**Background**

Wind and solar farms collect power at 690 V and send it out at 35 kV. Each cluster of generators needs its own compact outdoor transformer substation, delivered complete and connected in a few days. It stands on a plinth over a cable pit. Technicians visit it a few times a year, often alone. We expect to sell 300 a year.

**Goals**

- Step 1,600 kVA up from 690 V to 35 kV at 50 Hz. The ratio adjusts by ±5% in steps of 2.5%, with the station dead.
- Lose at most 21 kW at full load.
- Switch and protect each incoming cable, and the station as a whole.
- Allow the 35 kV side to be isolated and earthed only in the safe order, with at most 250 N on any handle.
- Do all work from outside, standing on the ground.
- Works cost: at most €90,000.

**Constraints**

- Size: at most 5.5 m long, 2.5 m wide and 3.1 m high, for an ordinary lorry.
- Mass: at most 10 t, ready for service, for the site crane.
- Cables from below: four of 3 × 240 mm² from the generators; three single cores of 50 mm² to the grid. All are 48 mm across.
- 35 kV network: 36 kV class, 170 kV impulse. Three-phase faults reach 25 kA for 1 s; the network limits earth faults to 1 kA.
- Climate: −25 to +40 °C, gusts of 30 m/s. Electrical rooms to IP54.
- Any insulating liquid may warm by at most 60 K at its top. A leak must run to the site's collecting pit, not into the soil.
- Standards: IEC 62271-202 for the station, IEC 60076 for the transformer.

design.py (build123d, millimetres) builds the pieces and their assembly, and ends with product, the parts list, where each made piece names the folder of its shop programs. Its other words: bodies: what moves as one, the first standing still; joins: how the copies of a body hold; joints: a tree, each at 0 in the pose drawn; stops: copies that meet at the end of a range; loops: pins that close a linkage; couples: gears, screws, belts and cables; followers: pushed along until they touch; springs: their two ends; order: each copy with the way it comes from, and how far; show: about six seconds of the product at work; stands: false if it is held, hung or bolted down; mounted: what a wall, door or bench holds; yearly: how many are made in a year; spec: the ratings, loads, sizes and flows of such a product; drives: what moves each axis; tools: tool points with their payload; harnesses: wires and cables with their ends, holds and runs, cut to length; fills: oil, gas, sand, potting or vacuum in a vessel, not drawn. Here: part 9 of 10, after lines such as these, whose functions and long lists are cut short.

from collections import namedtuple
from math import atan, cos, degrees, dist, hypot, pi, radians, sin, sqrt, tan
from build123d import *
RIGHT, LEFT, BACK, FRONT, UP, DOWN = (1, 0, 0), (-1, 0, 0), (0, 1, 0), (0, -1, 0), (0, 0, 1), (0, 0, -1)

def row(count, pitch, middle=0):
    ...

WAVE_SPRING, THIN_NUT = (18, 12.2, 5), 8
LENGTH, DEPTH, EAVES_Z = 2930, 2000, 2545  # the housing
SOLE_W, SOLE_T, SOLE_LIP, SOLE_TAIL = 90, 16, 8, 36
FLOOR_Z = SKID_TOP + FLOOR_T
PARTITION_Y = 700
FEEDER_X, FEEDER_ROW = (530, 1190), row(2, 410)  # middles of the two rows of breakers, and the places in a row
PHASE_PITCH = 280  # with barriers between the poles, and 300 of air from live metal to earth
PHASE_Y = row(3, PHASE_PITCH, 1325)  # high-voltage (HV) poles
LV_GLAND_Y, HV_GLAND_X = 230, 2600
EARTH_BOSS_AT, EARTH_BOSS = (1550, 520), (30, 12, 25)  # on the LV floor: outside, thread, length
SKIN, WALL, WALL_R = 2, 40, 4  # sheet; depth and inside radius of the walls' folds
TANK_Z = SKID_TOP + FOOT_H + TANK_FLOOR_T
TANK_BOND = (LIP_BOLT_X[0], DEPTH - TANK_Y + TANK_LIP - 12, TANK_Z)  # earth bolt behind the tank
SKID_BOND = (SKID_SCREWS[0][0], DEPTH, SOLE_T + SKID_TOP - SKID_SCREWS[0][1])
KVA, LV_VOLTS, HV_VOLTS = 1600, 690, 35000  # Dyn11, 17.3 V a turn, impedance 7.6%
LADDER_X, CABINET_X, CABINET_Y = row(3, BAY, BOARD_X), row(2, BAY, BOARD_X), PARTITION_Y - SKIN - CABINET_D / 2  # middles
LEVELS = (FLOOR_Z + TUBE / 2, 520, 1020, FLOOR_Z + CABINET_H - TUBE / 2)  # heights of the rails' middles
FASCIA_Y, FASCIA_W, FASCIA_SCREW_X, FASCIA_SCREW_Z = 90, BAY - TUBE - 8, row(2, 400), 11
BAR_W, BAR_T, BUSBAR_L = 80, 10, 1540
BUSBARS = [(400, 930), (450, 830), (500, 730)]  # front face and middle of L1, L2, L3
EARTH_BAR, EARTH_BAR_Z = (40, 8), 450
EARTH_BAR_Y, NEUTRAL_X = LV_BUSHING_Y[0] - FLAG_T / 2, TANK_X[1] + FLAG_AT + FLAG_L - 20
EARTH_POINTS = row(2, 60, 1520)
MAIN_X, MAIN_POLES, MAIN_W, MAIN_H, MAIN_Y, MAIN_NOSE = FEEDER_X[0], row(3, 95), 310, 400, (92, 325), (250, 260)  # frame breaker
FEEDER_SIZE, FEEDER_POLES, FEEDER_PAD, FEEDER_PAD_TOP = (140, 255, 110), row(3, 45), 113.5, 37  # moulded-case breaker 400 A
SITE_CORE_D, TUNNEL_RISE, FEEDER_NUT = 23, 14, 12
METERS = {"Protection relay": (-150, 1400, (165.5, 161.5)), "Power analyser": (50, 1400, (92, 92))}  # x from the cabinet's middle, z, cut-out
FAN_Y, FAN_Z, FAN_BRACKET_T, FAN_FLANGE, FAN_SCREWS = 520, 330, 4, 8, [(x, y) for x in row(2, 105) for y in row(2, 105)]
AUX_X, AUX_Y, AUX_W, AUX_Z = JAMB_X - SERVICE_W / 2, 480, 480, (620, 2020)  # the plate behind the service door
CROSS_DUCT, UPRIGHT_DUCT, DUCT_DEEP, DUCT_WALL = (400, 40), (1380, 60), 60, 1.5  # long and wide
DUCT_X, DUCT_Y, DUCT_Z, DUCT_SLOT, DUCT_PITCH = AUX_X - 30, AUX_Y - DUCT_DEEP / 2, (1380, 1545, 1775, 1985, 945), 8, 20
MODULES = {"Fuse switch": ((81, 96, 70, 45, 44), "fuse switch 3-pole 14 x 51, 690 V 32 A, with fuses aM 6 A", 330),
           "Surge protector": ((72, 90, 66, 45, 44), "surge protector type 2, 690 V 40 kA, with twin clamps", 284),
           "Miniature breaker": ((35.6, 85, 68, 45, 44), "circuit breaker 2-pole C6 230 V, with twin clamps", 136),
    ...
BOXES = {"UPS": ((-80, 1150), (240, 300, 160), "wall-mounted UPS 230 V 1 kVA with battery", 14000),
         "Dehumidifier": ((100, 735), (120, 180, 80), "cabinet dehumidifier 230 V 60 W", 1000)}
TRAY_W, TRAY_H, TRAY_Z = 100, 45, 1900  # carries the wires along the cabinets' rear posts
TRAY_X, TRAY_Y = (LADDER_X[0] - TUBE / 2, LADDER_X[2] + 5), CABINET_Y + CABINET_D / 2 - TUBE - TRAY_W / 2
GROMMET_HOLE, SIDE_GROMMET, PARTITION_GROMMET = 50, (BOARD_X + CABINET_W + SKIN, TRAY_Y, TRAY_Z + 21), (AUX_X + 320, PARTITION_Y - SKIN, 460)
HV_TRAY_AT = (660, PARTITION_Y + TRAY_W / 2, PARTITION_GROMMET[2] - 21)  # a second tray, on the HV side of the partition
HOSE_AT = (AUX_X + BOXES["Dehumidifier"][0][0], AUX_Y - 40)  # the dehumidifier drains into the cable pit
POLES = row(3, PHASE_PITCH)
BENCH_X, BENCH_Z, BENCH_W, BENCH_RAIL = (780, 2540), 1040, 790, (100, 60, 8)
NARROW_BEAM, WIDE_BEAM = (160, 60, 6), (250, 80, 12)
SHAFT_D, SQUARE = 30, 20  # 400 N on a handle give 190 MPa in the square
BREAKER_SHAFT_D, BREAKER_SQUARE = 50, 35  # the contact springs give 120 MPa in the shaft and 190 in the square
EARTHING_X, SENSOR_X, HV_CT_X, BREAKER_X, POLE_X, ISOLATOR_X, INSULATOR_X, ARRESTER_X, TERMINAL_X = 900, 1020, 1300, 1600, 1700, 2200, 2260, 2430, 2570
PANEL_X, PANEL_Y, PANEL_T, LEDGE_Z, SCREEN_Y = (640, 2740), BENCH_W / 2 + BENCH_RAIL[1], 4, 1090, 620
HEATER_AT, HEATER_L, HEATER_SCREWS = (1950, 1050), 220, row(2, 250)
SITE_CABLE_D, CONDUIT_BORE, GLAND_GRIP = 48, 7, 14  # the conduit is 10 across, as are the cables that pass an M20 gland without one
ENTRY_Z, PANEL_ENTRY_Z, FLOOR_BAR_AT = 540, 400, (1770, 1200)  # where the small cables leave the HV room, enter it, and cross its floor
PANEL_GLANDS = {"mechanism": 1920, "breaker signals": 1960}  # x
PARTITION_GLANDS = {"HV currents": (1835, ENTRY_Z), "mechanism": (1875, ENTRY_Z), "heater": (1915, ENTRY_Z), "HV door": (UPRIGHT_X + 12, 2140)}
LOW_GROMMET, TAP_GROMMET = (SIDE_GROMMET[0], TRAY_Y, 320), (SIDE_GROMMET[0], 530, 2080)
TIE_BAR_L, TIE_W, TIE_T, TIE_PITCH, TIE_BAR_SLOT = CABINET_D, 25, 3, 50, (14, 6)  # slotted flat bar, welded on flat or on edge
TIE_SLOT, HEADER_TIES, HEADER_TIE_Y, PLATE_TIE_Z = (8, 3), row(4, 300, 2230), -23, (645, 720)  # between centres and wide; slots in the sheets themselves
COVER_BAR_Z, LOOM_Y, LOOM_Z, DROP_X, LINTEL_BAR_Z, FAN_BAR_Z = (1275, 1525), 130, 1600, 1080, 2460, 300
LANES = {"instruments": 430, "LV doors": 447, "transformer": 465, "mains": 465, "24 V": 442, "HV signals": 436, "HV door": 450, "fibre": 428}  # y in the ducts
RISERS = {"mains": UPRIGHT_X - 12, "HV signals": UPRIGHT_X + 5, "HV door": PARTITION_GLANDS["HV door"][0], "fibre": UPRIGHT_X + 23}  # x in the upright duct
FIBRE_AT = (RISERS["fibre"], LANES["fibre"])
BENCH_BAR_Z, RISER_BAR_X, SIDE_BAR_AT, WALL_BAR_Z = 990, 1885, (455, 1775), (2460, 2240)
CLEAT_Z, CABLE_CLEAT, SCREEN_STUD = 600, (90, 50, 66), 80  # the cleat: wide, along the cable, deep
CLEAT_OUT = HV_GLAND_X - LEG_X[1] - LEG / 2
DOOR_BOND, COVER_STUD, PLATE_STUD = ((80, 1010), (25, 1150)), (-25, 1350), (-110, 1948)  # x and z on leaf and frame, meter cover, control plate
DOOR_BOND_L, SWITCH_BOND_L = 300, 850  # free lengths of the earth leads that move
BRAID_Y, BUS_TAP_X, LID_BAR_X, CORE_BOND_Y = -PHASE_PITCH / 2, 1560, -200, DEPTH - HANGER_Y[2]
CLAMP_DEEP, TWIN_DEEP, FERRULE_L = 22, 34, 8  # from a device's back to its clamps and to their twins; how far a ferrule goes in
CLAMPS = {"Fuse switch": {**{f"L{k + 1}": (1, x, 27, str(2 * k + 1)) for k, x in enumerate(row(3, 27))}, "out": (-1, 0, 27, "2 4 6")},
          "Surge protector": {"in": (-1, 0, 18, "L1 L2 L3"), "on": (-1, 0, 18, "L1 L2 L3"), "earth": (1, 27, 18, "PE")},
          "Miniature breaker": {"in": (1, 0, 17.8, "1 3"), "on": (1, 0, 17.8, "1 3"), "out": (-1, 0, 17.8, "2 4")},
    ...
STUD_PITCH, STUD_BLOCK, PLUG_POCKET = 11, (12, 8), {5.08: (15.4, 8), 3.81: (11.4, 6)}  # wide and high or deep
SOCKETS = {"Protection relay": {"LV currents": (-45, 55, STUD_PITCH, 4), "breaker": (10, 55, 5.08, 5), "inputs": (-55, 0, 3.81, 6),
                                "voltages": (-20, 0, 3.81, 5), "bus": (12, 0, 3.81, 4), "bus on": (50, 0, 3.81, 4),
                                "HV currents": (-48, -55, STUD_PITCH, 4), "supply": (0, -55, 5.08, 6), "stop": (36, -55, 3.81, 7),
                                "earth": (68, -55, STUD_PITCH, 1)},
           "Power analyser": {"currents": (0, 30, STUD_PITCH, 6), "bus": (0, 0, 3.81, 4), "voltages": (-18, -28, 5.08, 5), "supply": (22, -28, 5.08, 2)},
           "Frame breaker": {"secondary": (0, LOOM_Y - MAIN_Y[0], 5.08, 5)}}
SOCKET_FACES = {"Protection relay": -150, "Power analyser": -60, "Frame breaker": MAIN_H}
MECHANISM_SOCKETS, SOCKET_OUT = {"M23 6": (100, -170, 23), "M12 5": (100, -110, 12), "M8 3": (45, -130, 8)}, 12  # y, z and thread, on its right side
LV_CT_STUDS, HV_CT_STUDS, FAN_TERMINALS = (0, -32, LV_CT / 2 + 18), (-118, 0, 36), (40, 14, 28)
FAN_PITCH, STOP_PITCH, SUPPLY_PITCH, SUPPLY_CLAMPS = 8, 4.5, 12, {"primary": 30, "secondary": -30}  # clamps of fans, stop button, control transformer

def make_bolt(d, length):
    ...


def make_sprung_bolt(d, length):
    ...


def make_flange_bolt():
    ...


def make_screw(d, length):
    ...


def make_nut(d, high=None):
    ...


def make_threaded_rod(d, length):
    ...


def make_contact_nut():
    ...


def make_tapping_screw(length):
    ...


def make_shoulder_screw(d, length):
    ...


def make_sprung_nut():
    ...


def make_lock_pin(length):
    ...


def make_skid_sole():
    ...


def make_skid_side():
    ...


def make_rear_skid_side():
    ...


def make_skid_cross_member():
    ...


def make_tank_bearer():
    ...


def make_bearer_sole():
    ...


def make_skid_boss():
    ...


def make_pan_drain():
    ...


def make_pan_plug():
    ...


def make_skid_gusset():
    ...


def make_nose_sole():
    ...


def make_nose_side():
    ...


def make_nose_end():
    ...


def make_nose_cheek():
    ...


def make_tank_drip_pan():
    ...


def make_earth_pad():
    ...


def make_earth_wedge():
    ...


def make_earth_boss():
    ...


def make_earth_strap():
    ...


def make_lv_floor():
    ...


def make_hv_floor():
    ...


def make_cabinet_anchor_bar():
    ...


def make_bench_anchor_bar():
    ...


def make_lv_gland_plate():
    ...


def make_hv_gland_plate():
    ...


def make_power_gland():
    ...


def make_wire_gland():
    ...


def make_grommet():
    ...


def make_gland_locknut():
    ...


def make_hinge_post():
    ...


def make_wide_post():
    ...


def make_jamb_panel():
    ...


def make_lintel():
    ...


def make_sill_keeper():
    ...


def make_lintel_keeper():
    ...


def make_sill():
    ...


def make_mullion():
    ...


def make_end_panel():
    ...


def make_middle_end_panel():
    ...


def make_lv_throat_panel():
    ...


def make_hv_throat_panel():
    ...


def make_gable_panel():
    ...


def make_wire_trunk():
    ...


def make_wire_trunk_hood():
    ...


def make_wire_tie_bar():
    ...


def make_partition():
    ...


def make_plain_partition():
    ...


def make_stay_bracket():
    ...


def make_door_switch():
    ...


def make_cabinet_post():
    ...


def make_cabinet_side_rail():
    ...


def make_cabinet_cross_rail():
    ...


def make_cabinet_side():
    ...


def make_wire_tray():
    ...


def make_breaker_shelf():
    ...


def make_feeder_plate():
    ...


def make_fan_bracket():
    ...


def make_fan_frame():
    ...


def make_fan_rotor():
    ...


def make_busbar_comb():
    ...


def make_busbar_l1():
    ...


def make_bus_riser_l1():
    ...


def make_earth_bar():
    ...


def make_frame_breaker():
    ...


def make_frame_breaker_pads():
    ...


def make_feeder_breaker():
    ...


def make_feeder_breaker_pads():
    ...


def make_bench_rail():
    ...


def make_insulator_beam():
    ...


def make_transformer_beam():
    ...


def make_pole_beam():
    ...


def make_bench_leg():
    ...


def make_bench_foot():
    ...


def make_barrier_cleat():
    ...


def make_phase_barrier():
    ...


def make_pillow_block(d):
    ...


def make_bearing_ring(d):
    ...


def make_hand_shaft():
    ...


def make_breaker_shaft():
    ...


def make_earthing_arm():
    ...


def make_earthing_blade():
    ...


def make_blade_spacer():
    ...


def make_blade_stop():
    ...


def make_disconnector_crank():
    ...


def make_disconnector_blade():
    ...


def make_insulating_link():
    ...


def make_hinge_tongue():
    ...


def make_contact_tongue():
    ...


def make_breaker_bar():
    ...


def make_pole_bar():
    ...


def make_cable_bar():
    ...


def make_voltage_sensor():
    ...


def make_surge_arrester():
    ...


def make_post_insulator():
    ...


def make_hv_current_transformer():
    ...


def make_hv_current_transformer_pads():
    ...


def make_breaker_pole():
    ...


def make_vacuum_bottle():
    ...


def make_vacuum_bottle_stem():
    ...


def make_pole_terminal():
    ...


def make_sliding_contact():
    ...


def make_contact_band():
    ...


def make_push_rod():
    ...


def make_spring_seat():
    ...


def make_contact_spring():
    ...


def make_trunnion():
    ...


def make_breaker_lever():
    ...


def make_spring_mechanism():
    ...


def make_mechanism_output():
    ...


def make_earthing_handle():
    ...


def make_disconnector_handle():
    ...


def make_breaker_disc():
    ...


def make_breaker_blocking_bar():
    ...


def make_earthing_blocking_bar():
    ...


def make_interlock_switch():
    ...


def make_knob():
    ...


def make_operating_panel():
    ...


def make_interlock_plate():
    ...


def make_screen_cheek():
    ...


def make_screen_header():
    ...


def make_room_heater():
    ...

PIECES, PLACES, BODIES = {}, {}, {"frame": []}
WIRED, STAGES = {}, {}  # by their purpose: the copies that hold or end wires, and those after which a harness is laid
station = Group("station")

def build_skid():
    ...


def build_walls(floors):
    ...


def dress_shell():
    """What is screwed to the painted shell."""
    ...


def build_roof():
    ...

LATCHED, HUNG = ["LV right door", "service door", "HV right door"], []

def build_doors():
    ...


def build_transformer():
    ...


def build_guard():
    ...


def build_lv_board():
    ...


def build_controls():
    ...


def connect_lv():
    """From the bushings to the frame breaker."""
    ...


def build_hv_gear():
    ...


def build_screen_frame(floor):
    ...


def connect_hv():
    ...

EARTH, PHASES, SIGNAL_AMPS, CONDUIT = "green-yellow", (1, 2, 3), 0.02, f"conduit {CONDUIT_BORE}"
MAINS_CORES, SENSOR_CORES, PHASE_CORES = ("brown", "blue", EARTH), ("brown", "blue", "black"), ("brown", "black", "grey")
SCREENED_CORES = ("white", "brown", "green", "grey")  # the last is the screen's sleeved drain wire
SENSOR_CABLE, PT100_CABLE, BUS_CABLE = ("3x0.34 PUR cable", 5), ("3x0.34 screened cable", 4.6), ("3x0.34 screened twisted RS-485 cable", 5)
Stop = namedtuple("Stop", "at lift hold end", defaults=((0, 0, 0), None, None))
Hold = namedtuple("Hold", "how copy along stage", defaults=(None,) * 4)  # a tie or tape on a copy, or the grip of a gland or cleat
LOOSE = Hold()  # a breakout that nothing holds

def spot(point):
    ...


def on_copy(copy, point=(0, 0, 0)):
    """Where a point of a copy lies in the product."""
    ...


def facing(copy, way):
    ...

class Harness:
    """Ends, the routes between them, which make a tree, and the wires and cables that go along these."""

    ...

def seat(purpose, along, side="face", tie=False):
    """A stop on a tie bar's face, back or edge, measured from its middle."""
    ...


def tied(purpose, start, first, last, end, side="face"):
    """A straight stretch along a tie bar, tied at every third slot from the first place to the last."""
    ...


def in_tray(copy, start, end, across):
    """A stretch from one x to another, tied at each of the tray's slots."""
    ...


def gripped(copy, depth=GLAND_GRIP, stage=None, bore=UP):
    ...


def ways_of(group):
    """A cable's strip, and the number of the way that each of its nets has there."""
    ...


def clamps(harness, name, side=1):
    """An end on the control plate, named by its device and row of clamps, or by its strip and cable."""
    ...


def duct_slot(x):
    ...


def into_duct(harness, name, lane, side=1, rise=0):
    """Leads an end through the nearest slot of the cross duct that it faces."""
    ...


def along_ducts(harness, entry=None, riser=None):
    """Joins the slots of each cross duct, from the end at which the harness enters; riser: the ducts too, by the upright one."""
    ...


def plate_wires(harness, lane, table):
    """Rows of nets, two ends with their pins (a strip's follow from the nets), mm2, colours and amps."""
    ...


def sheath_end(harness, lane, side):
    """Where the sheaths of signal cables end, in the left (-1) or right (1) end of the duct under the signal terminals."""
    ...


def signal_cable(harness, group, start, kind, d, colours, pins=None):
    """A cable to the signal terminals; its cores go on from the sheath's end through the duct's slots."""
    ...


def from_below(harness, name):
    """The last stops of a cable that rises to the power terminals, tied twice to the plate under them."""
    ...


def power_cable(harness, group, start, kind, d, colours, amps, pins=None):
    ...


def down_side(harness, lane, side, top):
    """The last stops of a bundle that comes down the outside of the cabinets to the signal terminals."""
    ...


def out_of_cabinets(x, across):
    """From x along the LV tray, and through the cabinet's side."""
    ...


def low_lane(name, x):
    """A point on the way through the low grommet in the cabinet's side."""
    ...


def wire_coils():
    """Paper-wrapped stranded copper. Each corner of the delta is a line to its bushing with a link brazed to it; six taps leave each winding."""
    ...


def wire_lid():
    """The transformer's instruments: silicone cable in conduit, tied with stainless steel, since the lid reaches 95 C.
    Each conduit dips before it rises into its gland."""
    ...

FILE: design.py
def wire_control_plate():
    """Wired on the bench, in 750 V single cores with ferrules. The duct over the signal terminals and the one under them carry only 24 V and signals."""
    mains, fused = Harness("Control plate mains", "control plate"), "FUSED_L1 FUSED_L2 FUSED_L3"
    plate_wires(mains, LANES["mains"], [
        (fused, "F1 out:2 4 6", "F2 in:L1 L2 L3", 2.5, PHASE_CORES, 2.9),
        (fused, "F2 on:L1 L2 L3", "X2 measuring", 2.5, PHASE_CORES, 2.9),
        ("L N", "X2 secondary", "Q1 in:1 3", 4, MAINS_CORES, 8.7),
        ("L N", "Q1 on:1 3", "Q2 in:1 3", 4, MAINS_CORES, 1.5),
        ("L N", "Q2 on:1 3", "Q3 in:1 3", 4, MAINS_CORES, 0.3),
        ("Q1_L Q1_N", "Q1 out:2 4", "G1 in:L N", 1.5, MAINS_CORES, 4.3),
        ("UPS_L UPS_N", "G1 out 1:L N", "X2 instruments", 1.5, MAINS_CORES, 0.2),
        ("UPS_L UPS_N", "G1 out 2:L N", "G2 in:L N", 1.5, MAINS_CORES, 0.7),
        ("UPS_L", "G1 out 3:L", "K1 contacts:11", 1.5, "brown", 0.2),
        ("HV_CLOSE HV_TRIP", "K1 contacts:14 24", "X2 mechanism", 1.5, "red", 0.2),
        ("Q2_L Q2_N", "Q2 out:2 4", "A2 in:L N", 1.5, MAINS_CORES, 1.2),
        ("FAN_L FAN_N", "A2 fans:L N", "X2 fans", 1.5, MAINS_CORES, 0.25),
        ("HEAT_L HEAT_N", "A2 heater:L N", "X2 heater", 1.5, MAINS_CORES, 0.65),
        ("DRY_L DRY_N", "A2 drier:L N", "E1 in:L N", 1.5, MAINS_CORES, 0.3),
        ("MOTOR_L MOTOR_N", "Q3 out:2 4", "X2 mechanism", 1.5, MAINS_CORES, 0.3),
        ("HV_I1 HV_I2 HV_I3 HV_IN", "X2 HV currents", "X2 relay currents", 2.5, (*PHASE_CORES, "blue"), 2.6),
        ("PE", "X2 fans", "G1 in:PE", 1.5, EARTH, 0),
        ("PE", "X2 instruments", "G2 in:PE", 1.5, EARTH, 0),
        ("PE", "X2 heater", "E1 in:PE", 1.5, EARTH, 0),
        ("PE", "X2 primary", "X1 earth", 4, EARTH, 0)])
    along_ducts(mains, riser=RISERS["mains"])

    surge = Harness("Surge protector earth", "control plate")  # by the shortest way to the plate, which the main earth terminal bonds
    surge.route(clamps(surge, "F2 earth"), ("z", PLATE_STUD[1] + 4), surge.lug("plate", WIRED["plate stud"], 6, RIGHT))
    surge.wire("PE", "F2 earth.PE", "plate.1", 6, f"flex {EARTH}")

    low, blue = Harness("Control plate 24 V", "control plate"), "dark blue"
    plate_wires(low, LANES["24 V"], [
        ("SUPPLY_24V 0V", "G2 out:P1 M1", "A1 supply:P M", 1, blue, 0.5),
        ("SUPPLY_24V>+24V", "G2 out:P2", "X1 feed", 1, blue, 0.2),
        ("0V", "G2 out:M2", "X1 HV door", 1, blue, 0.2),
        ("0V>SCREEN", "G2 out:M3", "X1 sensor L3", 1, blue, 0),
        ("GAS_ALARM OIL_LOW", "X1 gas relay", "A1 inputs:I1 I2", 0.75, blue, SIGNAL_AMPS),
        ("LV_DOOR", "X1 LV door", "A1 inputs:I3", 0.75, blue, SIGNAL_AMPS),
        ("SERVICE_DOOR", "X1 service door", "A1 inputs:I4", 0.75, blue, SIGNAL_AMPS),
        ("HV_CLOSED INTERLOCK CHARGED", "X1 breaker signals", "A1 breaker:I5 I6 I7", 0.75, blue, SIGNAL_AMPS),
        ("CLOSE_ORDER OPEN_ORDER 0V", "A1 breaker:Q1 Q2 M", "K1 coils:1A1 2A1 A2", 0.75, blue, SIGNAL_AMPS),
        *[(net, f"X1 {group}", "X1 relay inputs", 0.75, blue, SIGNAL_AMPS)
          for net, group in (("GAS_TRIP", "gas relay"), ("HOT_TRIP", "thermometer"), ("PRESSURE_TRIP", "relief valve"), ("HV_DOOR", "HV door"))],
        *[(f"HV_U{k}", f"X1 sensor L{k}", "X1 relay voltages", 0.75, "white", SIGNAL_AMPS) for k in PHASES]])
    low.route(*sorted(set(low.slots)), **{"in": "Cross duct-2"})
    for group, port, kind in (("oil probe", "Pt100", PT100_CABLE), ("bus", "bus", BUS_CABLE)):  # screened, straight across the duct
        link, cores = Harness(f"Controller {port} link", "control plate"), zip(ways_of(group)[1].items(), CLAMPS["Controller"][port][3].split(), SCREENED_CORES)
        start, end = clamps(link, f"X1 {group}"), clamps(link, f"A1 {port}")
        link.route(start, *[("xz", duct_slot(link.at(end).X), z) for z in row(2, CROSS_DUCT[1], DUCT_Z[1])], end)
        link.cable(*kind, start, end, [(net, way, pin, colour, SIGNAL_AMPS) for (net, way), pin, colour in cores])

    patch = Harness("Fibre patch cord", "control plate")
    for name, piece, out in (("controller", "Controller", 5.5), ("box", "Fibre box", 13.5)):
        patch.end(name, f"{piece}-1", "LC", on_copy(f"{piece}-1", (0, -6.5, MODULES[piece][0][2] + out)), FRONT, row=RIGHT)
    patch.route("controller", ("y", AUX_Y - 190), ("x", patch.at("box").X), "box")
    patch.cable("duplex fibre patch cord", 3, "controller", "box")

    drain = Harness("Dehumidifier drain", "controls")
    drain.end("spout", "Dehumidifier-1", "fitting", (*HOSE_AT, on_copy("Dehumidifier-1", (0, -BOXES["Dehumidifier"][1][1] / 2, 0)).Z), DOWN)
    drain.route("spout", gripped(WIRED["hose gland"]), drain.end("pit", None, "open", (*HOSE_AT, SOLE_T), UP))
    drain.cable("PU hose 10x8", 10, "spout", "pit")


def wire_supplies():
    """The unfused taps from the busbars are short-circuit-proof single cores, under 3 m long, on a bar and in a grommet of their own."""
    taps, way_in = Harness("Busbar taps", "LV board"), (DUCT_X - CROSS_DUCT[0] / 2 - 15, DUCT_Y + 12, DUCT_Z[3] + 10)
    rail = tied("tap bar", -400, -250, 250, 490, side="edge")
    for k in PHASES:
        taps.route(taps.lug(f"busbar L{k}", WIRED[f"bus tap L{k}"], 10, UP), (BUS_TAP_X, BUSBARS[k - 1][0] + BAR_T + 8, LEVELS[2] + 60), rail[0])
        end = into_duct(taps, f"F1 L{k}", DUCT_Y + 20 - 8 * k, rise=12)
        taps.route(way_in, taps.slots[-1])
        taps.cable("1x4 NSGAFOU 3 kV rubber cable", 6.4, f"busbar L{k}", end, [(f"L{k}", 1, 2 * k - 1, "black", 2.9)])
    taps.route(*rail, ("x", way_in[0] - 28), ("yz", way_in[1] + 10, way_in[2]), way_in, cover="ties")

    for group, kind, d, colours, amps in (("primary", "3x1.5 1000 V cable", 9, ("brown", "black", EARTH), 2.9), ("secondary", "3x4 cable", 10.5, MAINS_CORES, 8.7)):
        lead, at = Harness(f"Control transformer {group}", "controls"), on_copy("Control transformer-1", (SUPPLY_CLAMPS[group], 0, 190 - FERRULE_L))
        lead.end("transformer", "Control transformer-1", "ferrule", at, UP, row=RIGHT, pitch=SUPPLY_PITCH)
        lead.route("transformer", ("z", 450), *from_below(lead, f"X2 {group}"))
        power_cable(lead, group, "transformer", kind, d, colours, amps)


def socket(harness, name):
    """An end on the relay, the analyser or the frame breaker."""
    device, _, port = name.partition(" ")
    piece = {"relay": "Protection relay", "analyser": "Power analyser", "breaker": "Frame breaker"}[device]
    copy, face, (x, y, pitch, poles) = f"{piece}-1", SOCKET_FACES[piece], SOCKETS[piece][port]
    out = facing(copy, UP if face > 0 else DOWN)
    if pitch != STUD_PITCH:
        return harness.end(name, copy, f"pluggable {pitch} {poles}", on_copy(copy, (x, y, face)), out, row=RIGHT, keyed="coding pins")
    stud = lambda u: spot(on_copy(copy, (u, y, face - STUD_BLOCK[1])))
    return harness.end(name, copy, "ring M4", stud(x), UP if y > 0 else DOWN, row=spot(out),
                       pins={str(k): stud(u) for k, u in enumerate(row(poles, pitch, x), 1)})


def secondary_studs(harness, k, copy, point, stage=None):
    """S1 and S2 of a current transformer."""
    studs = {f"S{n}": spot(on_copy(copy, point) + Vector(0, y, 0)) for n, y in enumerate(row(2, STUD_PITCH), 1)}
    return harness.end(f"CT L{k}", copy, "ring M4", on_copy(copy, point), LEFT, stage, row=UP, pins=studs)


def on_cover_bar(harness, purpose, tails, ties):
    """Leads tails, each the ends of one or two devices, to a bar on the meter cover, and gives the stops along that from the left."""
    stops = [seat(purpose, along, "edge", True) for along in ties]
    for ends in tails:
        x, y = sum(harness.at(name).X for name in ends) / len(ends), max(LOOM_Y, *[harness.at(name).Y for name in ends]) + 40
        stops.append(seat(purpose, x - CABINET_X[1], "edge"))
        for name in ends:
            out = harness.ends[name]["out"][2]
            harness.route(name, ("z", harness.at(name).Z + 36 * out) if out else ("y", y), (x, y, stops[-1].at[2]), stops[-1])
    return sorted(stops, key=lambda stop: stop.at)


def wire_instruments():
    """Looms in the LV cabinets, laid while their back is open; the tails go to the control plate once that is in.
    Each has a loop that lets the meter cover come forward. In the 690 V plug every second pole is left empty."""
    power = Harness("Instrument power", "LV board")
    tails = [[socket(power, f"relay {port}") for port in ("HV currents", "supply", "stop", "earth")],
             [socket(power, f"analyser {port}") for port in ("voltages", "supply")]]
    tails[1].append(power.end("stop button", "Stop button-1", "ferrule", on_copy("Stop button-1", (0, 0, FERRULE_L - 45)), BACK, row=RIGHT, pitch=STOP_PITCH))
    rail, wall = on_cover_bar(power, "lower cover bar", tails, (-100, 100, 200)), seat("right bar", 0).at[0] - 8
    side, fork = tied("right bar", -50, 0, 150, TRAY_Y - CABINET_Y), low_lane("instruments", LOW_GROMMET[0] + 80)
    stud = power.route(power.lug("cover", WIRED["cover stud"], 6, DOWN), ("z", COVER_STUD[1] - 36), ("yz", FASCIA_Y + TIE_W + 8, COVER_BAR_Z[0] + 20),
                       seat("lower cover bar", COVER_STUD[0], "edge"))
    power.route(*sorted([*rail, stud], key=lambda stop: stop.at))
    power.route(rail[-1], ("x", 1510), (1520, 170, LEVELS[2] + 70), (wall - 10, 270, LEVELS[2] + 70), *side[:2], cover="spiral", free=True)
    power.route(*side[1:], *tied("upright bar", -320, -250, 250, 280), ("z", fork[2]), fork, cover="spiral")
    for group in ("relay currents", "instruments", "measuring"):
        *way, end = from_below(power, f"X2 {group}")
        power.route(fork, ("x", fork[0] + 30), *way, cover="sleeve")
        power.route(way[-1], end)
    for k, ((net, way), colour) in enumerate(zip(ways_of("relay currents")[1].items(), (*PHASE_CORES, "blue")), 1):
        power.wire(net, f"X2 relay currents.{way}", f"relay HV currents.{k}", 2.5, colour, 2.6)
    for k, (net, way) in enumerate(ways_of("measuring")[1].items()):
        power.wire(net, f"X2 measuring.{way}", f"analyser voltages.{2 * k + 1}", 1.5, PHASE_CORES[k], SIGNAL_AMPS)
    for (net, way), end, mm2, colour in zip(ways_of("instruments")[1].items(), ("relay supply.1", "relay supply.3", "relay supply.6", "cover.1"),
                                            (1.5, 1.5, 1.5, 2.5), ("brown", "blue", "red", EARTH)):
        power.wire(net, f"X2 instruments.{way}", end, mm2, colour, 0 if net == "PE" else 0.2)
    power.wire("PE", "cover.1", "relay earth.1", 2.5, EARTH)
    for k, net in enumerate(("UPS_L", "UPS_N"), 1):  # the relay's supply poles are doubled, to loop on
        power.wire(net, f"relay supply.{2 * k}", f"analyser supply.{k}", 1.5, MAINS_CORES[k - 1], SIGNAL_AMPS)
    for k, (net, pin) in enumerate((("+24V", 11), ("STOP_1", 12), ("+24V", 21), ("STOP_2", 22)), 1):
        power.wire(net, f"relay stop.{k}", f"stop button.{pin}", 0.75, "dark blue", SIGNAL_AMPS)

    main, forks = Harness("Main breaker", "LV board"), []  # it passes in front of the arc chutes, and 80 over the bars
    main.lug("star point", WIRED["star point stud"], 6, FRONT)
    for k in PHASES:
        x, y, _ = main.at(secondary_studs(main, k, f"LV current transformer-{4 - k}", LV_CT_STUDS, "LV links"))
        forks += [seat("left bar", CABINET_Y - y), seat("left bar", round((CABINET_Y - y) / TIE_PITCH + 1) * TIE_PITCH, tie=True)]
        main.route(f"CT L{k}", ("x", x - 35), ("xz", x - 85, LOOM_Z), forks[-2], cover="sleeve")
        main.wire(f"LV_I{k}", f"CT L{k}.S1", f"analyser currents.{2 * k - 1}", 2.5, PHASE_CORES[k - 1], 4.5)
        main.wire(f"LV_I{k}_ON", f"analyser currents.{2 * k}", f"relay LV currents.{k}", 2.5, PHASE_CORES[k - 1], 4.5)
        main.wire("LV_IN", f"CT L{k}.S2", f"CT L{k - 1}.S2" if k > 1 else "relay LV currents.4", 2.5, "blue", 4.5)
    main.wire("LV_IN>PE", "CT L3.S2", "star point.1", 2.5, EARTH)
    tails = [[socket(main, "relay LV currents"), socket(main, "relay breaker")], [socket(main, "analyser currents")]]
    rail, over = on_cover_bar(main, "upper cover bar", tails, (-250, -100, 0)), MAIN_X - on_copy(WIRED["front bar"]).X
    front = [seat("front bar", along, "back", along != over) for along in (-250, 50, over, 250)]
    main.route("star point", *sorted(forks, key=lambda stop: -stop.at[1]))
    main.route(forks[1], ("y", LOOM_Y), *front, cover="spiral")
    main.route(front[-1], ("x", 800), ("z", 1330), ("x", 930), ("z", COVER_BAR_Z[1]), rail[0], cover="spiral", free=True)
    main.route(*rail)
    main.route(socket(main, "breaker secondary"), front[2], cover="sleeve")
    for pin, net, mm2, colour in ((1, "LV_TRIP", 1.5, "red"), (2, "UPS_N", 1.5, "blue"), (4, "+24V", 0.75, "dark blue"), (5, "LV_CLOSED", 0.75, "dark blue")):
        main.wire(net, f"relay breaker.{pin}", f"breaker secondary.{pin}", mm2, colour, SIGNAL_AMPS)

    signals, drop = Harness("Instrument signals", "LV board"), tied("drop bar", -320, -250, 250, 300)
    fork = (DROP_X, 340, METERS["Protection relay"][1] - 70)
    for port in ("inputs", "voltages", "bus"):
        signals.route(socket(signals, f"relay {port}"), ("y", fork[1]), fork)
    signals.route(fork, ("z", LEVELS[2] + 120), ("y", drop[0].at[1] - 8), *drop, ("z", TRAY_Z + 100), (DROP_X + 100, TRAY_Y - 9, TRAY_Z + 100),
                  *out_of_cabinets(DROP_X + 200, -9), ("y", LANES["instruments"] - 15), *down_side(signals, "instruments", "face", 0), cover="ties")
    signal_cable(signals, "relay inputs", "relay inputs", "6x0.75 cable", 7.4, ("white", "green", "yellow", "grey", "brown", "blue"))
    signal_cable(signals, "relay voltages", "relay voltages", "3x0.5 screened cable", 5.6, SCREENED_CORES)
    signal_cable(signals, "bus", "relay bus", *BUS_CABLE, SCREENED_CORES)
    along_ducts(signals, "sheaths")

    bus = Harness("Analyser bus", "LV board")  # the controller and the analyser end the line with their own resistors
    start, end = socket(bus, "relay bus on"), socket(bus, "analyser bus")
    bus.route(start, ("y", 330), ("x", bus.at(end).X), end)
    bus.cable(*BUS_CABLE, start, end, [(net, k, k, SCREENED_CORES[k - 1], SIGNAL_AMPS) for k, net in enumerate(ways_of("bus")[1], 1)])


def wire_fans():
    def terminals(harness, k, side):
        at = on_copy(f"Fan frame-{k}", (side * (FAN_TERMINALS[0] / 2 - FERRULE_L), 60 + FAN_TERMINALS[1] / 2, 19))
        return harness.end(f"fan {k}", f"Fan frame-{k}", "ferrule", at, (side, 0, 0), row=UP, pitch=FAN_PITCH), at + Vector(side * 68, 0, 0)

    feed, link, kind = Harness("Fan supply", "LV board"), Harness("Fan link", "LV board"), ("3x1.5 cable", 7.1)
    way = from_below(feed, "X2 fans")
    feed.route(*terminals(feed, 2, 1), *tied("fan bar 2", 70, 100, 200, 230), low_lane("fans", LADDER_X[2]), ("xz", way[0].at[0] - 40, ENTRY_Z - 140), *way)
    power_cable(feed, "fans", "fan 2", *kind, MAINS_CORES, 0.25)
    link.route(*terminals(link, 1, 1), *tied("fan bar 1", -80, -50, 250, 300), *tied("fan bar 2", -300, -250, -200, -170), *terminals(link, 2, -1)[::-1])
    link.cable(*kind, "fan 1", "fan 2", [(net, k, k, MAINS_CORES[k - 1], 0 if net == "PE" else 0.12) for k, net in enumerate(ways_of("fans")[1], 1)])


def wire_door_switches():
    """Each switch comes with its cable, which rises along the latch rod's keeper. That of the HV door stays at the walls, clear of what is live."""
    def rising(harness, name, k):
        copy = f"Door switch-{k}"
        harness.end(name, copy, "lead", on_copy(copy, (0, 4, 23)), UP)
        return name, Stop(spot(on_copy(copy, (0, 0, 120))), spot(facing(copy, BACK)), Hold("tie", f"Lintel keeper-{k}", UP, "shell"))

    low, x = Harness("LV door switches", "controls"), seat("top bar", 0, "edge").at[0] + 5
    fork, corner = (x, 90, LINTEL_BAR_Z), x - on_copy(WIRED["lintel bar"]).X
    for k, name, stops in ((1, "LV door", tied("lintel bar", -330, -250, 200, corner, "edge")), (2, "service door", [seat("lintel bar", corner, "edge")])):
        low.route(*rising(low, name, k), ("yz", WALL, LINTEL_BAR_Z), *stops, fork)
    low.route(fork, ("y", 120), *tied("top bar", -170, -100, 0, SIDE_BAR_AT[0] - CABINET_Y, side="edge"), *down_side(low, "LV doors", "edge", -250))
    for name in ("LV door", "service door"):
        signal_cable(low, name, name, *SENSOR_CABLE, SENSOR_CORES)
    along_ducts(low, "sheaths")

    high, (x, z), y, top = Harness("HV door switch", "doors"), PARTITION_GLANDS["HV door"], PHASE_Y[1] + SCREEN_Y - WALL + 7, EAVES_Z - 40
    header = [Stop((u, y, top), UP, Hold("tie", "Screen header-1", RIGHT)) for u in HEADER_TIES]
    gland = high.route(*rising(high, "HV door", 3), ("z", top + 20), ("xy", HEADER_TIES[0] - 110, y), Stop((HEADER_TIES[0] - 40, y, top), UP), *header,
                       ("x", LENGTH - WALL - 10), *tied("wall bar", -250, -150, 300, 330), *tied("corner bar", -280, -200, -150, -60, "edge"),
                       *tied("partition bar", -380, -250, 200, 230, side="edge"), (x, PARTITION_Y + 110, WALL_BAR_Z[1]), ("z", z),
                       gripped(WIRED["HV door gland"]), cover=CONDUIT)
    high.route(gland, ("y", LANES["HV door"]), ("z", DUCT_Z[0]), sheath_end(high, "HV door", 1), **{"in": "Upright duct-1"})
    signal_cable(high, "HV door", "HV door", *SENSOR_CABLE, SENSOR_CORES)
    along_ducts(high, "sheaths")


def through_partition(harness, group):
    """The last stops of a power cable from the HV room."""
    return gripped(WIRED[f"{group} gland"], stage="controls"), ("y", PARTITION_Y - 60), *from_below(harness, f"X2 {group}")

def wire_hv_room():
    """All of it stays under the bench's top or in front of the operating panel, more than 300 from live metal."""
    tray, (bar_x, _, _) = "Wire tray-1", seat("bench bar", 0).at

    def plug(harness, name, kind, **more):
        y, z, _ = MECHANISM_SOCKETS[kind]
        return harness.end(name, "Spring mechanism-1", kind, on_copy("Spring mechanism-1", (200 + SOCKET_OUT, y, z)), RIGHT, row=BACK, **more)

    currents, stops = Harness("HV currents", "controls"), []  # the star point is made here, and earthed once, at the test terminals
    for k, y in zip(PHASES, POLES):
        stops += [seat("bench bar", 20 - y, "back"), *[seat("bench bar", along, "back", True) for along in (-150, 150) if 0 < along + y < PHASE_PITCH]]
        currents.route(secondary_studs(currents, k, f"HV current transformer-{k}", HV_CT_STUDS), ("x", bar_x + 22), ("z", BENCH_BAR_Z - 8),
                       seat("bench bar", 20 - y, "back"), cover="sleeve")
        currents.wire(f"HV_I{k}", f"CT L{k}.S1", f"sheath.{k}", 2.5, PHASE_CORES[k - 1], 2.6)
        currents.wire("HV_IN", f"CT L{k}.S2", f"CT L{k - 1}.S2" if k > 1 else "sheath.4", 2.5, "blue", 2.6)
    currents.end("sheath", None, "strip", (bar_x, PHASE_Y[0] - 40, BENCH_BAR_Z - 8), FRONT)
    currents.route(*sorted(stops, key=lambda stop: -stop.at[1]), "sheath", cover="sleeve")
    x = PARTITION_GLANDS["HV currents"][0]
    currents.route("sheath", ("y", PHASE_Y[0] - 85), ("z", 900), *tied("leg bar", -200, -150, 0, 70, side="back"), ("x", 1230),
                   (1330, HV_TRAY_AT[1] + 38, ENTRY_Z - 30), *in_tray(tray, 1460, 1620, 38), ("xz", x - 90, ENTRY_Z), ("x", x),
                   *through_partition(currents, "HV currents"))
    power_cable(currents, "HV currents", "sheath", "4x2.5 screened cable", 10, (*PHASE_CORES, "blue", "white"), 2.6)

    signals, stops = Harness("HV signals", "controls"), [seat("bench bar", along, tie=True) for along in (-200, 100, 250)]
    for k, y, along in zip(PHASES, POLES, (320, 50, -230)):
        stops.append(seat("bench bar", along))
        signals.end(f"sensor L{k}", f"Voltage sensor-{k}", "lead", on_copy(f"Voltage sensor-{k}", (44, 0, 15)), RIGHT)
        signals.route(f"sensor L{k}", ("x", bar_x), stops[-1], free=True)
    *lane, fork = in_tray(tray, 1310, 2120, 0)
    signals.route(*sorted(stops, key=lambda stop: -stop.at[1]), ("y", PHASE_Y[0] - 103), ("xz", bar_x + 25, 915), *tied("leg bar", -250, -200, -50, 0, side="edge"),
                  (1200, HV_TRAY_AT[1], ENTRY_Z - 10), *lane, *in_tray(tray, 2120, PARTITION_GROMMET[0], 0), ("y", PARTITION_Y - 100),
                  ("xy", RISERS["HV signals"], LANES["HV signals"]), ("z", AUX_Z[0]))
    signals.route((RISERS["HV signals"], LANES["HV signals"], AUX_Z[0]), ("z", DUCT_Z[0]), sheath_end(signals, "HV signals", 1), **{"in": "Upright duct-1"})
    gland = gripped(WIRED["breaker signals panel gland"])  # the plug has screw terminals, and goes on once the cable is through
    signals.route(plug(signals, "mechanism", "M12 5", fitted_in_place=True), ("x", PANEL_GLANDS["breaker signals"]), ("z", PANEL_ENTRY_Z), gland,
                  cover=CONDUIT, free=True)
    signals.route(gland, ("y", PHASE_Y[2] + 100), *tied("floor bar", -310, -250, 200, 300, side="back"), ("x", RISER_BAR_X + 15),
                  *tied("riser bar", -260, -200, -100, 50, side="back"), (2040, HV_TRAY_AT[1], ENTRY_Z), fork, cover=CONDUIT)
    for k in PHASES:
        signal_cable(signals, f"sensor L{k}", f"sensor L{k}", "1x0.5 screened cable", 5, ("white", "grey"))
    signal_cable(signals, "breaker signals", "mechanism", "5x0.5 PUR cable", 6, ("brown", "white", "blue", "black", "grey"))
    along_ducts(signals, "sheaths")

    drive = Harness("Breaker mechanism", "controls")  # threaded from the plug's side, before its other end is stripped
    drive.route(plug(drive, "mechanism", "M23 6"), ("x", PANEL_GLANDS["mechanism"]), ("z", PANEL_ENTRY_Z), gripped(WIRED["mechanism panel gland"]),
                ("y", PHASE_Y[2] + 100), *tied("floor bar", -330, -200, 150, 380), *tied("riser bar", -310, -250, -50, 33),
                *through_partition(drive, "mechanism"))
    power_cable(drive, "mechanism", "mechanism", "6x1.5 cable", 10, ("black",) * 5 + (EARTH,), 0.3, (1, 2, 4, 5, 6, 3))  # pin 3 is the earth contact

    lock = Harness("Interlock switch", "HV bench")  # its signal goes on with the mechanism's own
    lock.end("switch", "Interlock switch-1", "lead", on_copy("Interlock switch-1", (0, 4, -20)), DOWN)
    x, y, z = lock.at(plug(lock, "mechanism", "M8 3"))
    lock.route("switch", ("z", z), ("x", x + 140), (x + 70, y, z), "mechanism")
    cores = zip(("+24V", "0V", "INTERLOCK"), (1, 3, 4), SENSOR_CORES)
    lock.cable(*SENSOR_CABLE, "switch", "mechanism", [(net, pin, pin, colour, SIGNAL_AMPS) for net, pin, colour in cores])

    heater, x = Harness("Room heater", "controls"), PARTITION_GLANDS["heater"][0]
    heater.end("heater", "Room heater-1", "lead", on_copy("Room heater-1", (-HEATER_L / 2, 0, 25)), LEFT)
    heater.route("heater", *tied("floor bar", FLOOR_BAR_AT[1] - HEATER_AT[1], 250, 250, 340, "edge"), *tied("riser bar", -295, -250, -50, 33, "edge"),
                 ("xy", x, PARTITION_Y + 50), *through_partition(heater, "heater"))
    power_cable(heater, "heater", "heater", "3x1.5 silicone cable", 10, MAINS_CORES, 0.65)


def wire_site_cables():
    """The site's cables, which go on in the pit: four of three cores to the feeders, three single cores to the grid, and the fibre."""
    feeder_amps, grid_amps = round(KVA * 1000 / LV_VOLTS / sqrt(3) / 4), round(KVA * 1000 / HV_VOLTS / sqrt(3), 1)
    for n, x in enumerate((middle + u for middle in FEEDER_X for u in FEEDER_ROW), 1):
        feeder, pads = Harness(f"Feeder cable {n}", "doors"), f"Feeder breaker pads-{n}"
        feeder.route(feeder.end("pit", None, "open", (x, LV_GLAND_Y, SOLE_T), UP), gripped(f"Power gland-{n}"),
                     feeder.end("crotch", None, "strip", (x, LV_GLAND_Y, FLOOR_Z + 62), UP))
        feeder.cable("3x240 XLPE 1000 V cable", SITE_CABLE_D, "pit", "crotch", [(f"FEEDER{n}_L{k}", k, k, PHASE_CORES[k - 1], feeder_amps) for k in PHASES])
        for k, u in zip(PHASES, FEEDER_POLES):
            mouth = on_copy(pads, (u, -FEEDER_PAD + 10, FEEDER_PAD_TOP + TUNNEL_RISE))
            feeder.route("crotch", mouth - Vector(0, 0, 70), feeder.end(f"L{k}", pads, "screw", mouth, DOWN))
            feeder.wire(f"FEEDER{n}_L{k}", f"crotch.{k}", f"L{k}.1", 240, f"XLPE {PHASE_CORES[k - 1]}", feeder_amps)
    for k, y in zip(PHASES, PHASE_Y):
        grid, net, z = Harness(f"Grid cable L{k}", "doors"), f"GRID_L{k}", CLEAT_Z + 160
        grid.end("lug", WIRED["grid bolts"][k - 1], "ring M12", on_copy(WIRED["grid bolts"][k - 1]), DOWN, row=RIGHT)
        cleat = grid.route(grid.end("pit", None, "open", (HV_GLAND_X, y, SOLE_T), UP), gripped(f"Power gland-{len(FEEDER_X) * len(FEEDER_ROW) + k}"),
                           gripped(f"Cable cleat-{k}", CLEAT_OUT, bore=BACK))
        grid.route(cleat, grid.end("screen cut", None, "strip", (HV_GLAND_X, y, z), UP), ("z", z + 100), "lug", cover="red shrink")
        grid.route("screen cut", ("z", z + 50), ("y", y + SCREEN_STUD), ("xz", HV_GLAND_X - CLEAT_OUT + 7, CLEAT_Z + 70),
                   grid.lug("earth", WIRED[f"screen stud L{k}"], 6, UP))
        grid.cable("1x50 screened and armoured XLPE 35 kV cable", SITE_CABLE_D, "pit", "screen cut",
                   [(net, 1, 1, "red", grid_amps), ("PE", 2, 2, f"{EARTH} 16 mm2", 0)])
        grid.cable("1x50 XLPE core in a 35 kV termination sleeve", 34, "screen cut", "lug", [(net, 1, 1, "red", grid_amps)])
        grid.wire("PE", "screen cut.2", "earth.1", 16, EARTH)
    fibre, mouth = Harness("Site fibre", "doors"), Stop((*FIBRE_AT, AUX_Z[0] + 60), hold=LOOSE)  # its conduit ends in the duct
    x, _, z = on_copy("Fibre box-1", (MODULES["Fibre box"][0][0] / 2, 0, 0))
    fibre.route(fibre.end("pit", None, "open", (*FIBRE_AT, SOLE_T), UP), gripped(WIRED["fibre gland"]), mouth, cover=CONDUIT)
    fibre.route(mouth, ("z", z), fibre.end("box", "Fibre box-1", "weld", (x, FIBRE_AT[1], z), RIGHT), **{"in": "Upright duct-1"})
    fibre.cable("fibre cable, 12 fibres", 5, "pit", "box")


def bond(name, stage, mm2, start, end, *way, **dress):
    """An earth lead between two lugs, each given as bolt, thread and the way that it points."""
    lead = Harness(name, stage)
    lead.route(lead.lug("from", *start), *way, lead.lug("to", *end), **dress)
    lead.wire("PE", "from.1", "to.1", mm2, f"flex {EARTH}" if "length" in dress else EARTH)


def bond_to_earth():
    """The skid is the station's earth. Leaves and earthing switch have loops of fine strands for their whole swing."""
    (x, low), (_, high) = DOOR_BOND
    for door, hand, frame_stud in HUNG:
        inward = door.way((hand, 0, 0))
        bond(f"{door.name} bond", "doors", 6, (WIRED[f"{door.name} stud"], 6, inward), (frame_stud, 6, inward),
             door.point((hand * (x + 75), 30, (low + high) / 2)), length=DOOR_BOND_L)
    (small, large), (switch_bolt, arrester_bolt), feet = WIRED["earth bar bolts"], WIRED["HV floor bolts"], WIRED["arrester bolts"]
    boss_z, face = FLOOR_Z + EARTH_BOSS[2] + 9, EARTH_BAR_Y + EARTH_BAR[1]
    bond("Main earth", "controls", 95, (large, 12, DOWN), (WIRED["boss bolt"], 12, FRONT), (EARTH_POINTS[1], face + 9, boss_z))
    plate = Harness("Control plate earth", "LV board")
    way = from_below(plate, "X2 main earth")
    plate.route(plate.lug("earth bar", small, 8, DOWN), ("yz", face + 5, FAN_Z + 60), *tied("fan bar 2", 220, 270, 270, 290, "back"),
                low_lane("earth", LADDER_X[2]))
    plate.route(low_lane("earth", LADDER_X[2]), ("xz", way[0].at[0] - 40, ENTRY_Z - 150), *way[:2], free=True)
    plate.route(*way[1:])
    plate.wire("PE", "earth bar.1", "X2 main earth.1", 16, EARTH)
    bond("Earthing switch lead", "controls", 120, (WIRED["arm bolt"], 12, (0.71, 0, -0.71)), (switch_bolt, 12, LEFT),
         (EARTHING_X - 150, PHASE_Y[1] + BRAID_Y / 2, 400), length=SWITCH_BOND_L)
    under = BENCH_Z - NARROW_BEAM[2] - 8
    for k in (1, 2):
        bond(f"Arrester link {k}", "HV bench", 35, (feet[k], 12, FRONT), (feet[k - 1], 12, BACK), (ARRESTER_X, PHASE_Y[k] - PHASE_PITCH / 2, under - 12))
    bond("Arrester earth", "controls", 35, (feet[0], 12, FRONT), (arrester_bolt, 12, FRONT), (ARRESTER_X, PHASE_Y[0] - 85, under), ("z", 910),
         *tied("arrester bar", -240, -200, 250, 300), (on_copy(arrester_bolt).X, PHASE_Y[1] - 80, FLOOR_Z + 8))
    bond("Tank earth", "LV links", 70, (WIRED["tank bolt"], 10, BACK), (WIRED["skid bolt"], 8, UP),
         (TANK_BOND[0], TANK_BOND[1] + 60, TANK_Z + 8), (SKID_BOND[0], DEPTH + 9, TANK_Z + 8))


# ---------------------------------------------------------------- order of assembly
FLOORS = build_skid()
build_walls(FLOORS)
build_screen_frame(FLOORS[1])
dress_shell()
build_hv_gear()
build_lv_board()
build_controls()
build_transformer()
connect_lv()
connect_hv()
build_guard()
build_doors()
build_roof()
wire_coils()
wire_lid()
wire_control_plate()
wire_supplies()
wire_instruments()
wire_fans()
wire_door_switches()
wire_hv_room()
wire_site_cables()
bond_to_earth()


def copies(name, piece):
    return [place * piece for place in PLACES[name]]


if __name__ == "__main__":
    assembly = Compound(children=[
        *copies("Skid side", make_skid_side()),  # Skid side
        *copies("Tank bearer", make_tank_bearer()),  # Tank bearer
        *copies("Nut M16", make_nut(16)),  # Nut M16
        *copies("Skid cross member", make_skid_cross_member()),  # Skid cross member
        *copies("Tank drip pan", make_tank_drip_pan()),  # Tank drip pan
        *copies("Rear skid side", make_rear_skid_side()),  # Rear skid side
        *copies("Skid sole", make_skid_sole()),  # Skid sole
        *copies("Skid gusset", make_skid_gusset()),  # Skid gusset
        *copies("Bearer sole", make_bearer_sole()),  # Bearer sole
        *copies("Pan drain", make_pan_drain()),  # Pan drain
        *copies("Skid boss", make_skid_boss()),  # Skid boss
        *copies("Nose side", make_nose_side()),  # Nose side
        *copies("Nose cheek", make_nose_cheek()),  # Nose cheek
        *copies("Nose end", make_nose_end()),  # Nose end
        *copies("Nose sole", make_nose_sole()),  # Nose sole
        *copies("Earth wedge", make_earth_wedge()),  # Earth wedge
        *copies("Earth pad", make_earth_pad()),  # Earth pad
        *copies("LV floor", make_lv_floor()),  # LV floor
        *copies("HV floor", make_hv_floor()),  # HV floor
        *copies("Cabinet anchor bar", make_cabinet_anchor_bar()),  # Cabinet anchor bar
        *copies("Bench anchor bar", make_bench_anchor_bar()),  # Bench anchor bar
        *copies("Earth boss", make_earth_boss()),  # Earth boss
        *copies("Earth strap", make_earth_strap()),  # Earth strap
        *copies("Hinge post", make_hinge_post()),  # Hinge post
        *copies("Sill", make_sill()),  # Sill
        *copies("Lintel", make_lintel()),  # Lintel
        *copies("Mullion", make_mullion()),  # Mullion
        *copies("Jamb panel", make_jamb_panel()),  # Jamb panel
        *copies("Wide post", make_wide_post()),  # Wide post
        *copies("Stay bracket", make_stay_bracket()),  # Stay bracket
        *copies("Sill keeper", make_sill_keeper()),  # Sill keeper
        *copies("Lintel keeper", make_lintel_keeper()),  # Lintel keeper
        *copies("End panel", make_end_panel()),  # End panel
        *copies("Middle end panel", make_middle_end_panel()),  # Middle end panel
        *copies("LV throat panel", make_lv_throat_panel()),  # LV throat panel
        *copies("HV throat panel", make_hv_throat_panel()),  # HV throat panel
        *copies("Gable panel", make_gable_panel()),  # Gable panel
        *copies("Plain partition", make_plain_partition()),  # Plain partition
        *copies("Partition", make_partition()),  # Partition
        *copies("Wire tray", make_wire_tray()),  # Wire tray
        *copies("Wire trunk", make_wire_trunk()),  # Wire trunk
        *copies("Wire trunk hood", make_wire_trunk_hood()),  # Wire trunk hood
        *copies("Wire tie bar", make_wire_tie_bar()),  # Wire tie bar
        *copies("Screen cheek", make_screen_cheek()),  # Screen cheek
        *copies("Screen header", make_screen_header()),  # Screen header
        *copies("Bolt M8x12", make_bolt(8, 12)),  # Bolt M8x12
        *copies("Screw M6x10", make_screw(6, 10)),  # Screw M6x10
        *copies("Pan plug", make_pan_plug()),  # Pan plug
        *copies("Grommet", make_grommet()),  # Grommet
        *copies("Wire gland", make_wire_gland()),  # Wire gland
        *copies("Door switch", make_door_switch()),  # Door switch
        *copies("Screw M4x12", make_screw(4, 12)),  # Screw M4x12
        *copies("LV gland plate", make_lv_gland_plate()),  # LV gland plate
        *copies("Power gland", make_power_gland()),  # Power gland
        *copies("Gland locknut", make_gland_locknut()),  # Gland locknut
        *copies("HV gland plate", make_hv_gland_plate()),  # HV gland plate
        *copies("Room heater", make_room_heater()),  # Room heater
        *copies("Bench rail", make_bench_rail()),  # Bench rail
        *copies("Insulator beam", make_insulator_beam()),  # Insulator beam
        *copies("Transformer beam", make_transformer_beam()),  # Transformer beam
        *copies("Pole beam", make_pole_beam()),  # Pole beam
        *copies("Bench leg", make_bench_leg()),  # Bench leg
        *copies("Bench foot", make_bench_foot()),  # Bench foot
        *copies("Barrier cleat", make_barrier_cleat()),  # Barrier cleat
        *copies("Hand shaft", make_hand_shaft()),  # Hand shaft
        *copies("Earthing arm", make_earthing_arm()),  # Earthing arm
        *copies("Pillow block", make_pillow_block(SHAFT_D)),  # Pillow block
        *copies("Bearing ring", make_bearing_ring(SHAFT_D)),  # Bearing ring
        *copies("Grub screw", make_threaded_rod(6, 6)),  # Grub screw
        *copies("Bolt M14x25", make_bolt(14, 25)),  # Bolt M14x25
        *copies("Breaker shaft", make_breaker_shaft()),  # Breaker shaft
        *copies("Breaker lever", make_breaker_lever()),  # Breaker lever
        *copies("Large pillow block", make_pillow_block(BREAKER_SHAFT_D)),  # Large pillow block
        *copies("Large bearing ring", make_bearing_ring(BREAKER_SHAFT_D)),  # Large bearing ring
        *copies("Large grub screw", make_threaded_rod(10, 10)),  # Large grub screw
        *copies("Bolt M16x30", make_bolt(16, 30)),  # Bolt M16x30
        *copies("Disconnector crank", make_disconnector_crank()),  # Disconnector crank
        *copies("Breaker pole", make_breaker_pole()),  # Breaker pole
        *copies("Vacuum bottle", make_vacuum_bottle()),  # Vacuum bottle
        *copies("Vacuum bottle stem", make_vacuum_bottle_stem()),  # Vacuum bottle stem
        *copies("Pole terminal", make_pole_terminal()),  # Pole terminal
        *copies("Pole bar", make_pole_bar()),  # Pole bar
        *copies("Contact tongue", make_contact_tongue()),  # Contact tongue
        *copies("Sprung bolt M16x50", make_sprung_bolt(16, 50)),  # Sprung bolt M16x50
        *copies("Stem stud", make_threaded_rod(16, 55)),  # Stem stud
        *copies("Push rod", make_push_rod()),  # Push rod
        *copies("Spring seat", make_spring_seat()),  # Spring seat
        *copies("Thin nut M16", make_nut(16, THIN_NUT)),  # Thin nut M16
        *copies("Flange bolt", make_flange_bolt()),  # Flange bolt
        *copies("Contact spring", make_contact_spring()),  # Contact spring
        *copies("Trunnion", make_trunnion()),  # Trunnion
        *copies("Shoulder screw 16x100", make_shoulder_screw(16, 100)),  # Shoulder screw 16x100
        *copies("HV current transformer", make_hv_current_transformer()),  # HV current transformer
        *copies("HV current transformer pads", make_hv_current_transformer_pads()),  # HV current transformer pads
        *copies("Breaker bar", make_breaker_bar()),  # Breaker bar
        *copies("Sliding contact", make_sliding_contact()),  # Sliding contact
        *copies("Contact band", make_contact_band()),  # Contact band
        *copies("Voltage sensor", make_voltage_sensor()),  # Voltage sensor
        *copies("Post insulator", make_post_insulator()),  # Post insulator
        *copies("Surge arrester", make_surge_arrester()),  # Surge arrester
        *copies("Sprung bolt M12x25", make_sprung_bolt(12, 25)),  # Sprung bolt M12x25
        *copies("Cable bar", make_cable_bar()),  # Cable bar
        *copies("Hinge tongue", make_hinge_tongue()),  # Hinge tongue
        *copies("Insulating link", make_insulating_link()),  # Insulating link
        *copies("Blade spacer", make_blade_spacer()),  # Blade spacer
        *copies("Shoulder screw 12x10", make_shoulder_screw(12, 10)),  # Shoulder screw 12x10
        *copies("Disconnector blade", make_disconnector_blade()),  # Disconnector blade
        *copies("Earthing blade", make_earthing_blade()),  # Earthing blade
        *copies("Bolt M12x45", make_bolt(12, 45)),  # Bolt M12x45
        *copies("Sprung nut", make_sprung_nut()),  # Sprung nut
        *copies("Blade stop", make_blade_stop()),  # Blade stop
        *copies("Shoulder screw 12x35", make_shoulder_screw(12, 35)),  # Shoulder screw 12x35
        *copies("Contact nut", make_contact_nut()),  # Contact nut
        *copies("Operating panel", make_operating_panel()),  # Operating panel
        *copies("Interlock plate", make_interlock_plate()),  # Interlock plate
        *copies("Earthing handle", make_earthing_handle()),  # Earthing handle
        *copies("Knob", make_knob()),  # Knob
        *copies("Switch lock pin", make_lock_pin(16)),  # Switch lock pin
        *copies("Disconnector handle", make_disconnector_handle()),  # Disconnector handle
        *copies("Breaker disc", make_breaker_disc()),  # Breaker disc
        *copies("Interlock switch", make_interlock_switch()),  # Interlock switch
        *copies("Breaker blocking bar", make_breaker_blocking_bar()),  # Breaker blocking bar
        *copies("Earthing blocking bar", make_earthing_blocking_bar()),  # Earthing blocking bar
        *copies("Spring mechanism", make_spring_mechanism()),  # Spring mechanism
        *copies("Mechanism output", make_mechanism_output()),  # Mechanism output
        *copies("Phase barrier", make_phase_barrier()),  # Phase barrier
        *copies("Cabinet post", make_cabinet_post()),  # Cabinet post
        *copies("Cabinet side rail", make_cabinet_side_rail()),  # Cabinet side rail
        *copies("Cabinet cross rail", make_cabinet_cross_rail()),  # Cabinet cross rail
        *copies("Feeder plate", make_feeder_plate()),  # Feeder plate
        *copies("Fan bracket", make_fan_bracket()),  # Fan bracket
        *copies("Breaker shelf", make_breaker_shelf()),  # Breaker shelf
        *copies("Cabinet side", make_cabinet_side()),  # Cabinet side
        *copies("Busbar comb", make_busbar_comb()),  # Busbar comb
        *copies("Tapping screw 4.8x19", make_tapping_screw(19)),  # Tapping screw 4.8x19
        *copies("Feeder breaker", make_feeder_breaker()),  # Feeder breaker
        *copies("Feeder breaker pads", make_feeder_breaker_pads()),  # Feeder breaker pads
        *copies("Screw M5x25", make_screw(5, 25)),  # Screw M5x25
        *copies("Fan frame", make_fan_frame()),  # Fan frame
        *copies("Fan rotor", make_fan_rotor()),  # Fan rotor
        *copies("Earth bar", make_earth_bar()),  # Earth bar
        *copies("Frame breaker", make_frame_breaker()),  # Frame breaker
        *copies("Frame breaker pads", make_frame_breaker_pads()),  # Frame breaker pads
        *copies("Bolt M8x16", make_bolt(8, 16)),  # Bolt M8x16
        *copies("Busbar L1", make_busbar_l1()),  # Busbar L1
        *copies("Bus riser L1", make_bus_riser_l1()),  # Bus riser L1
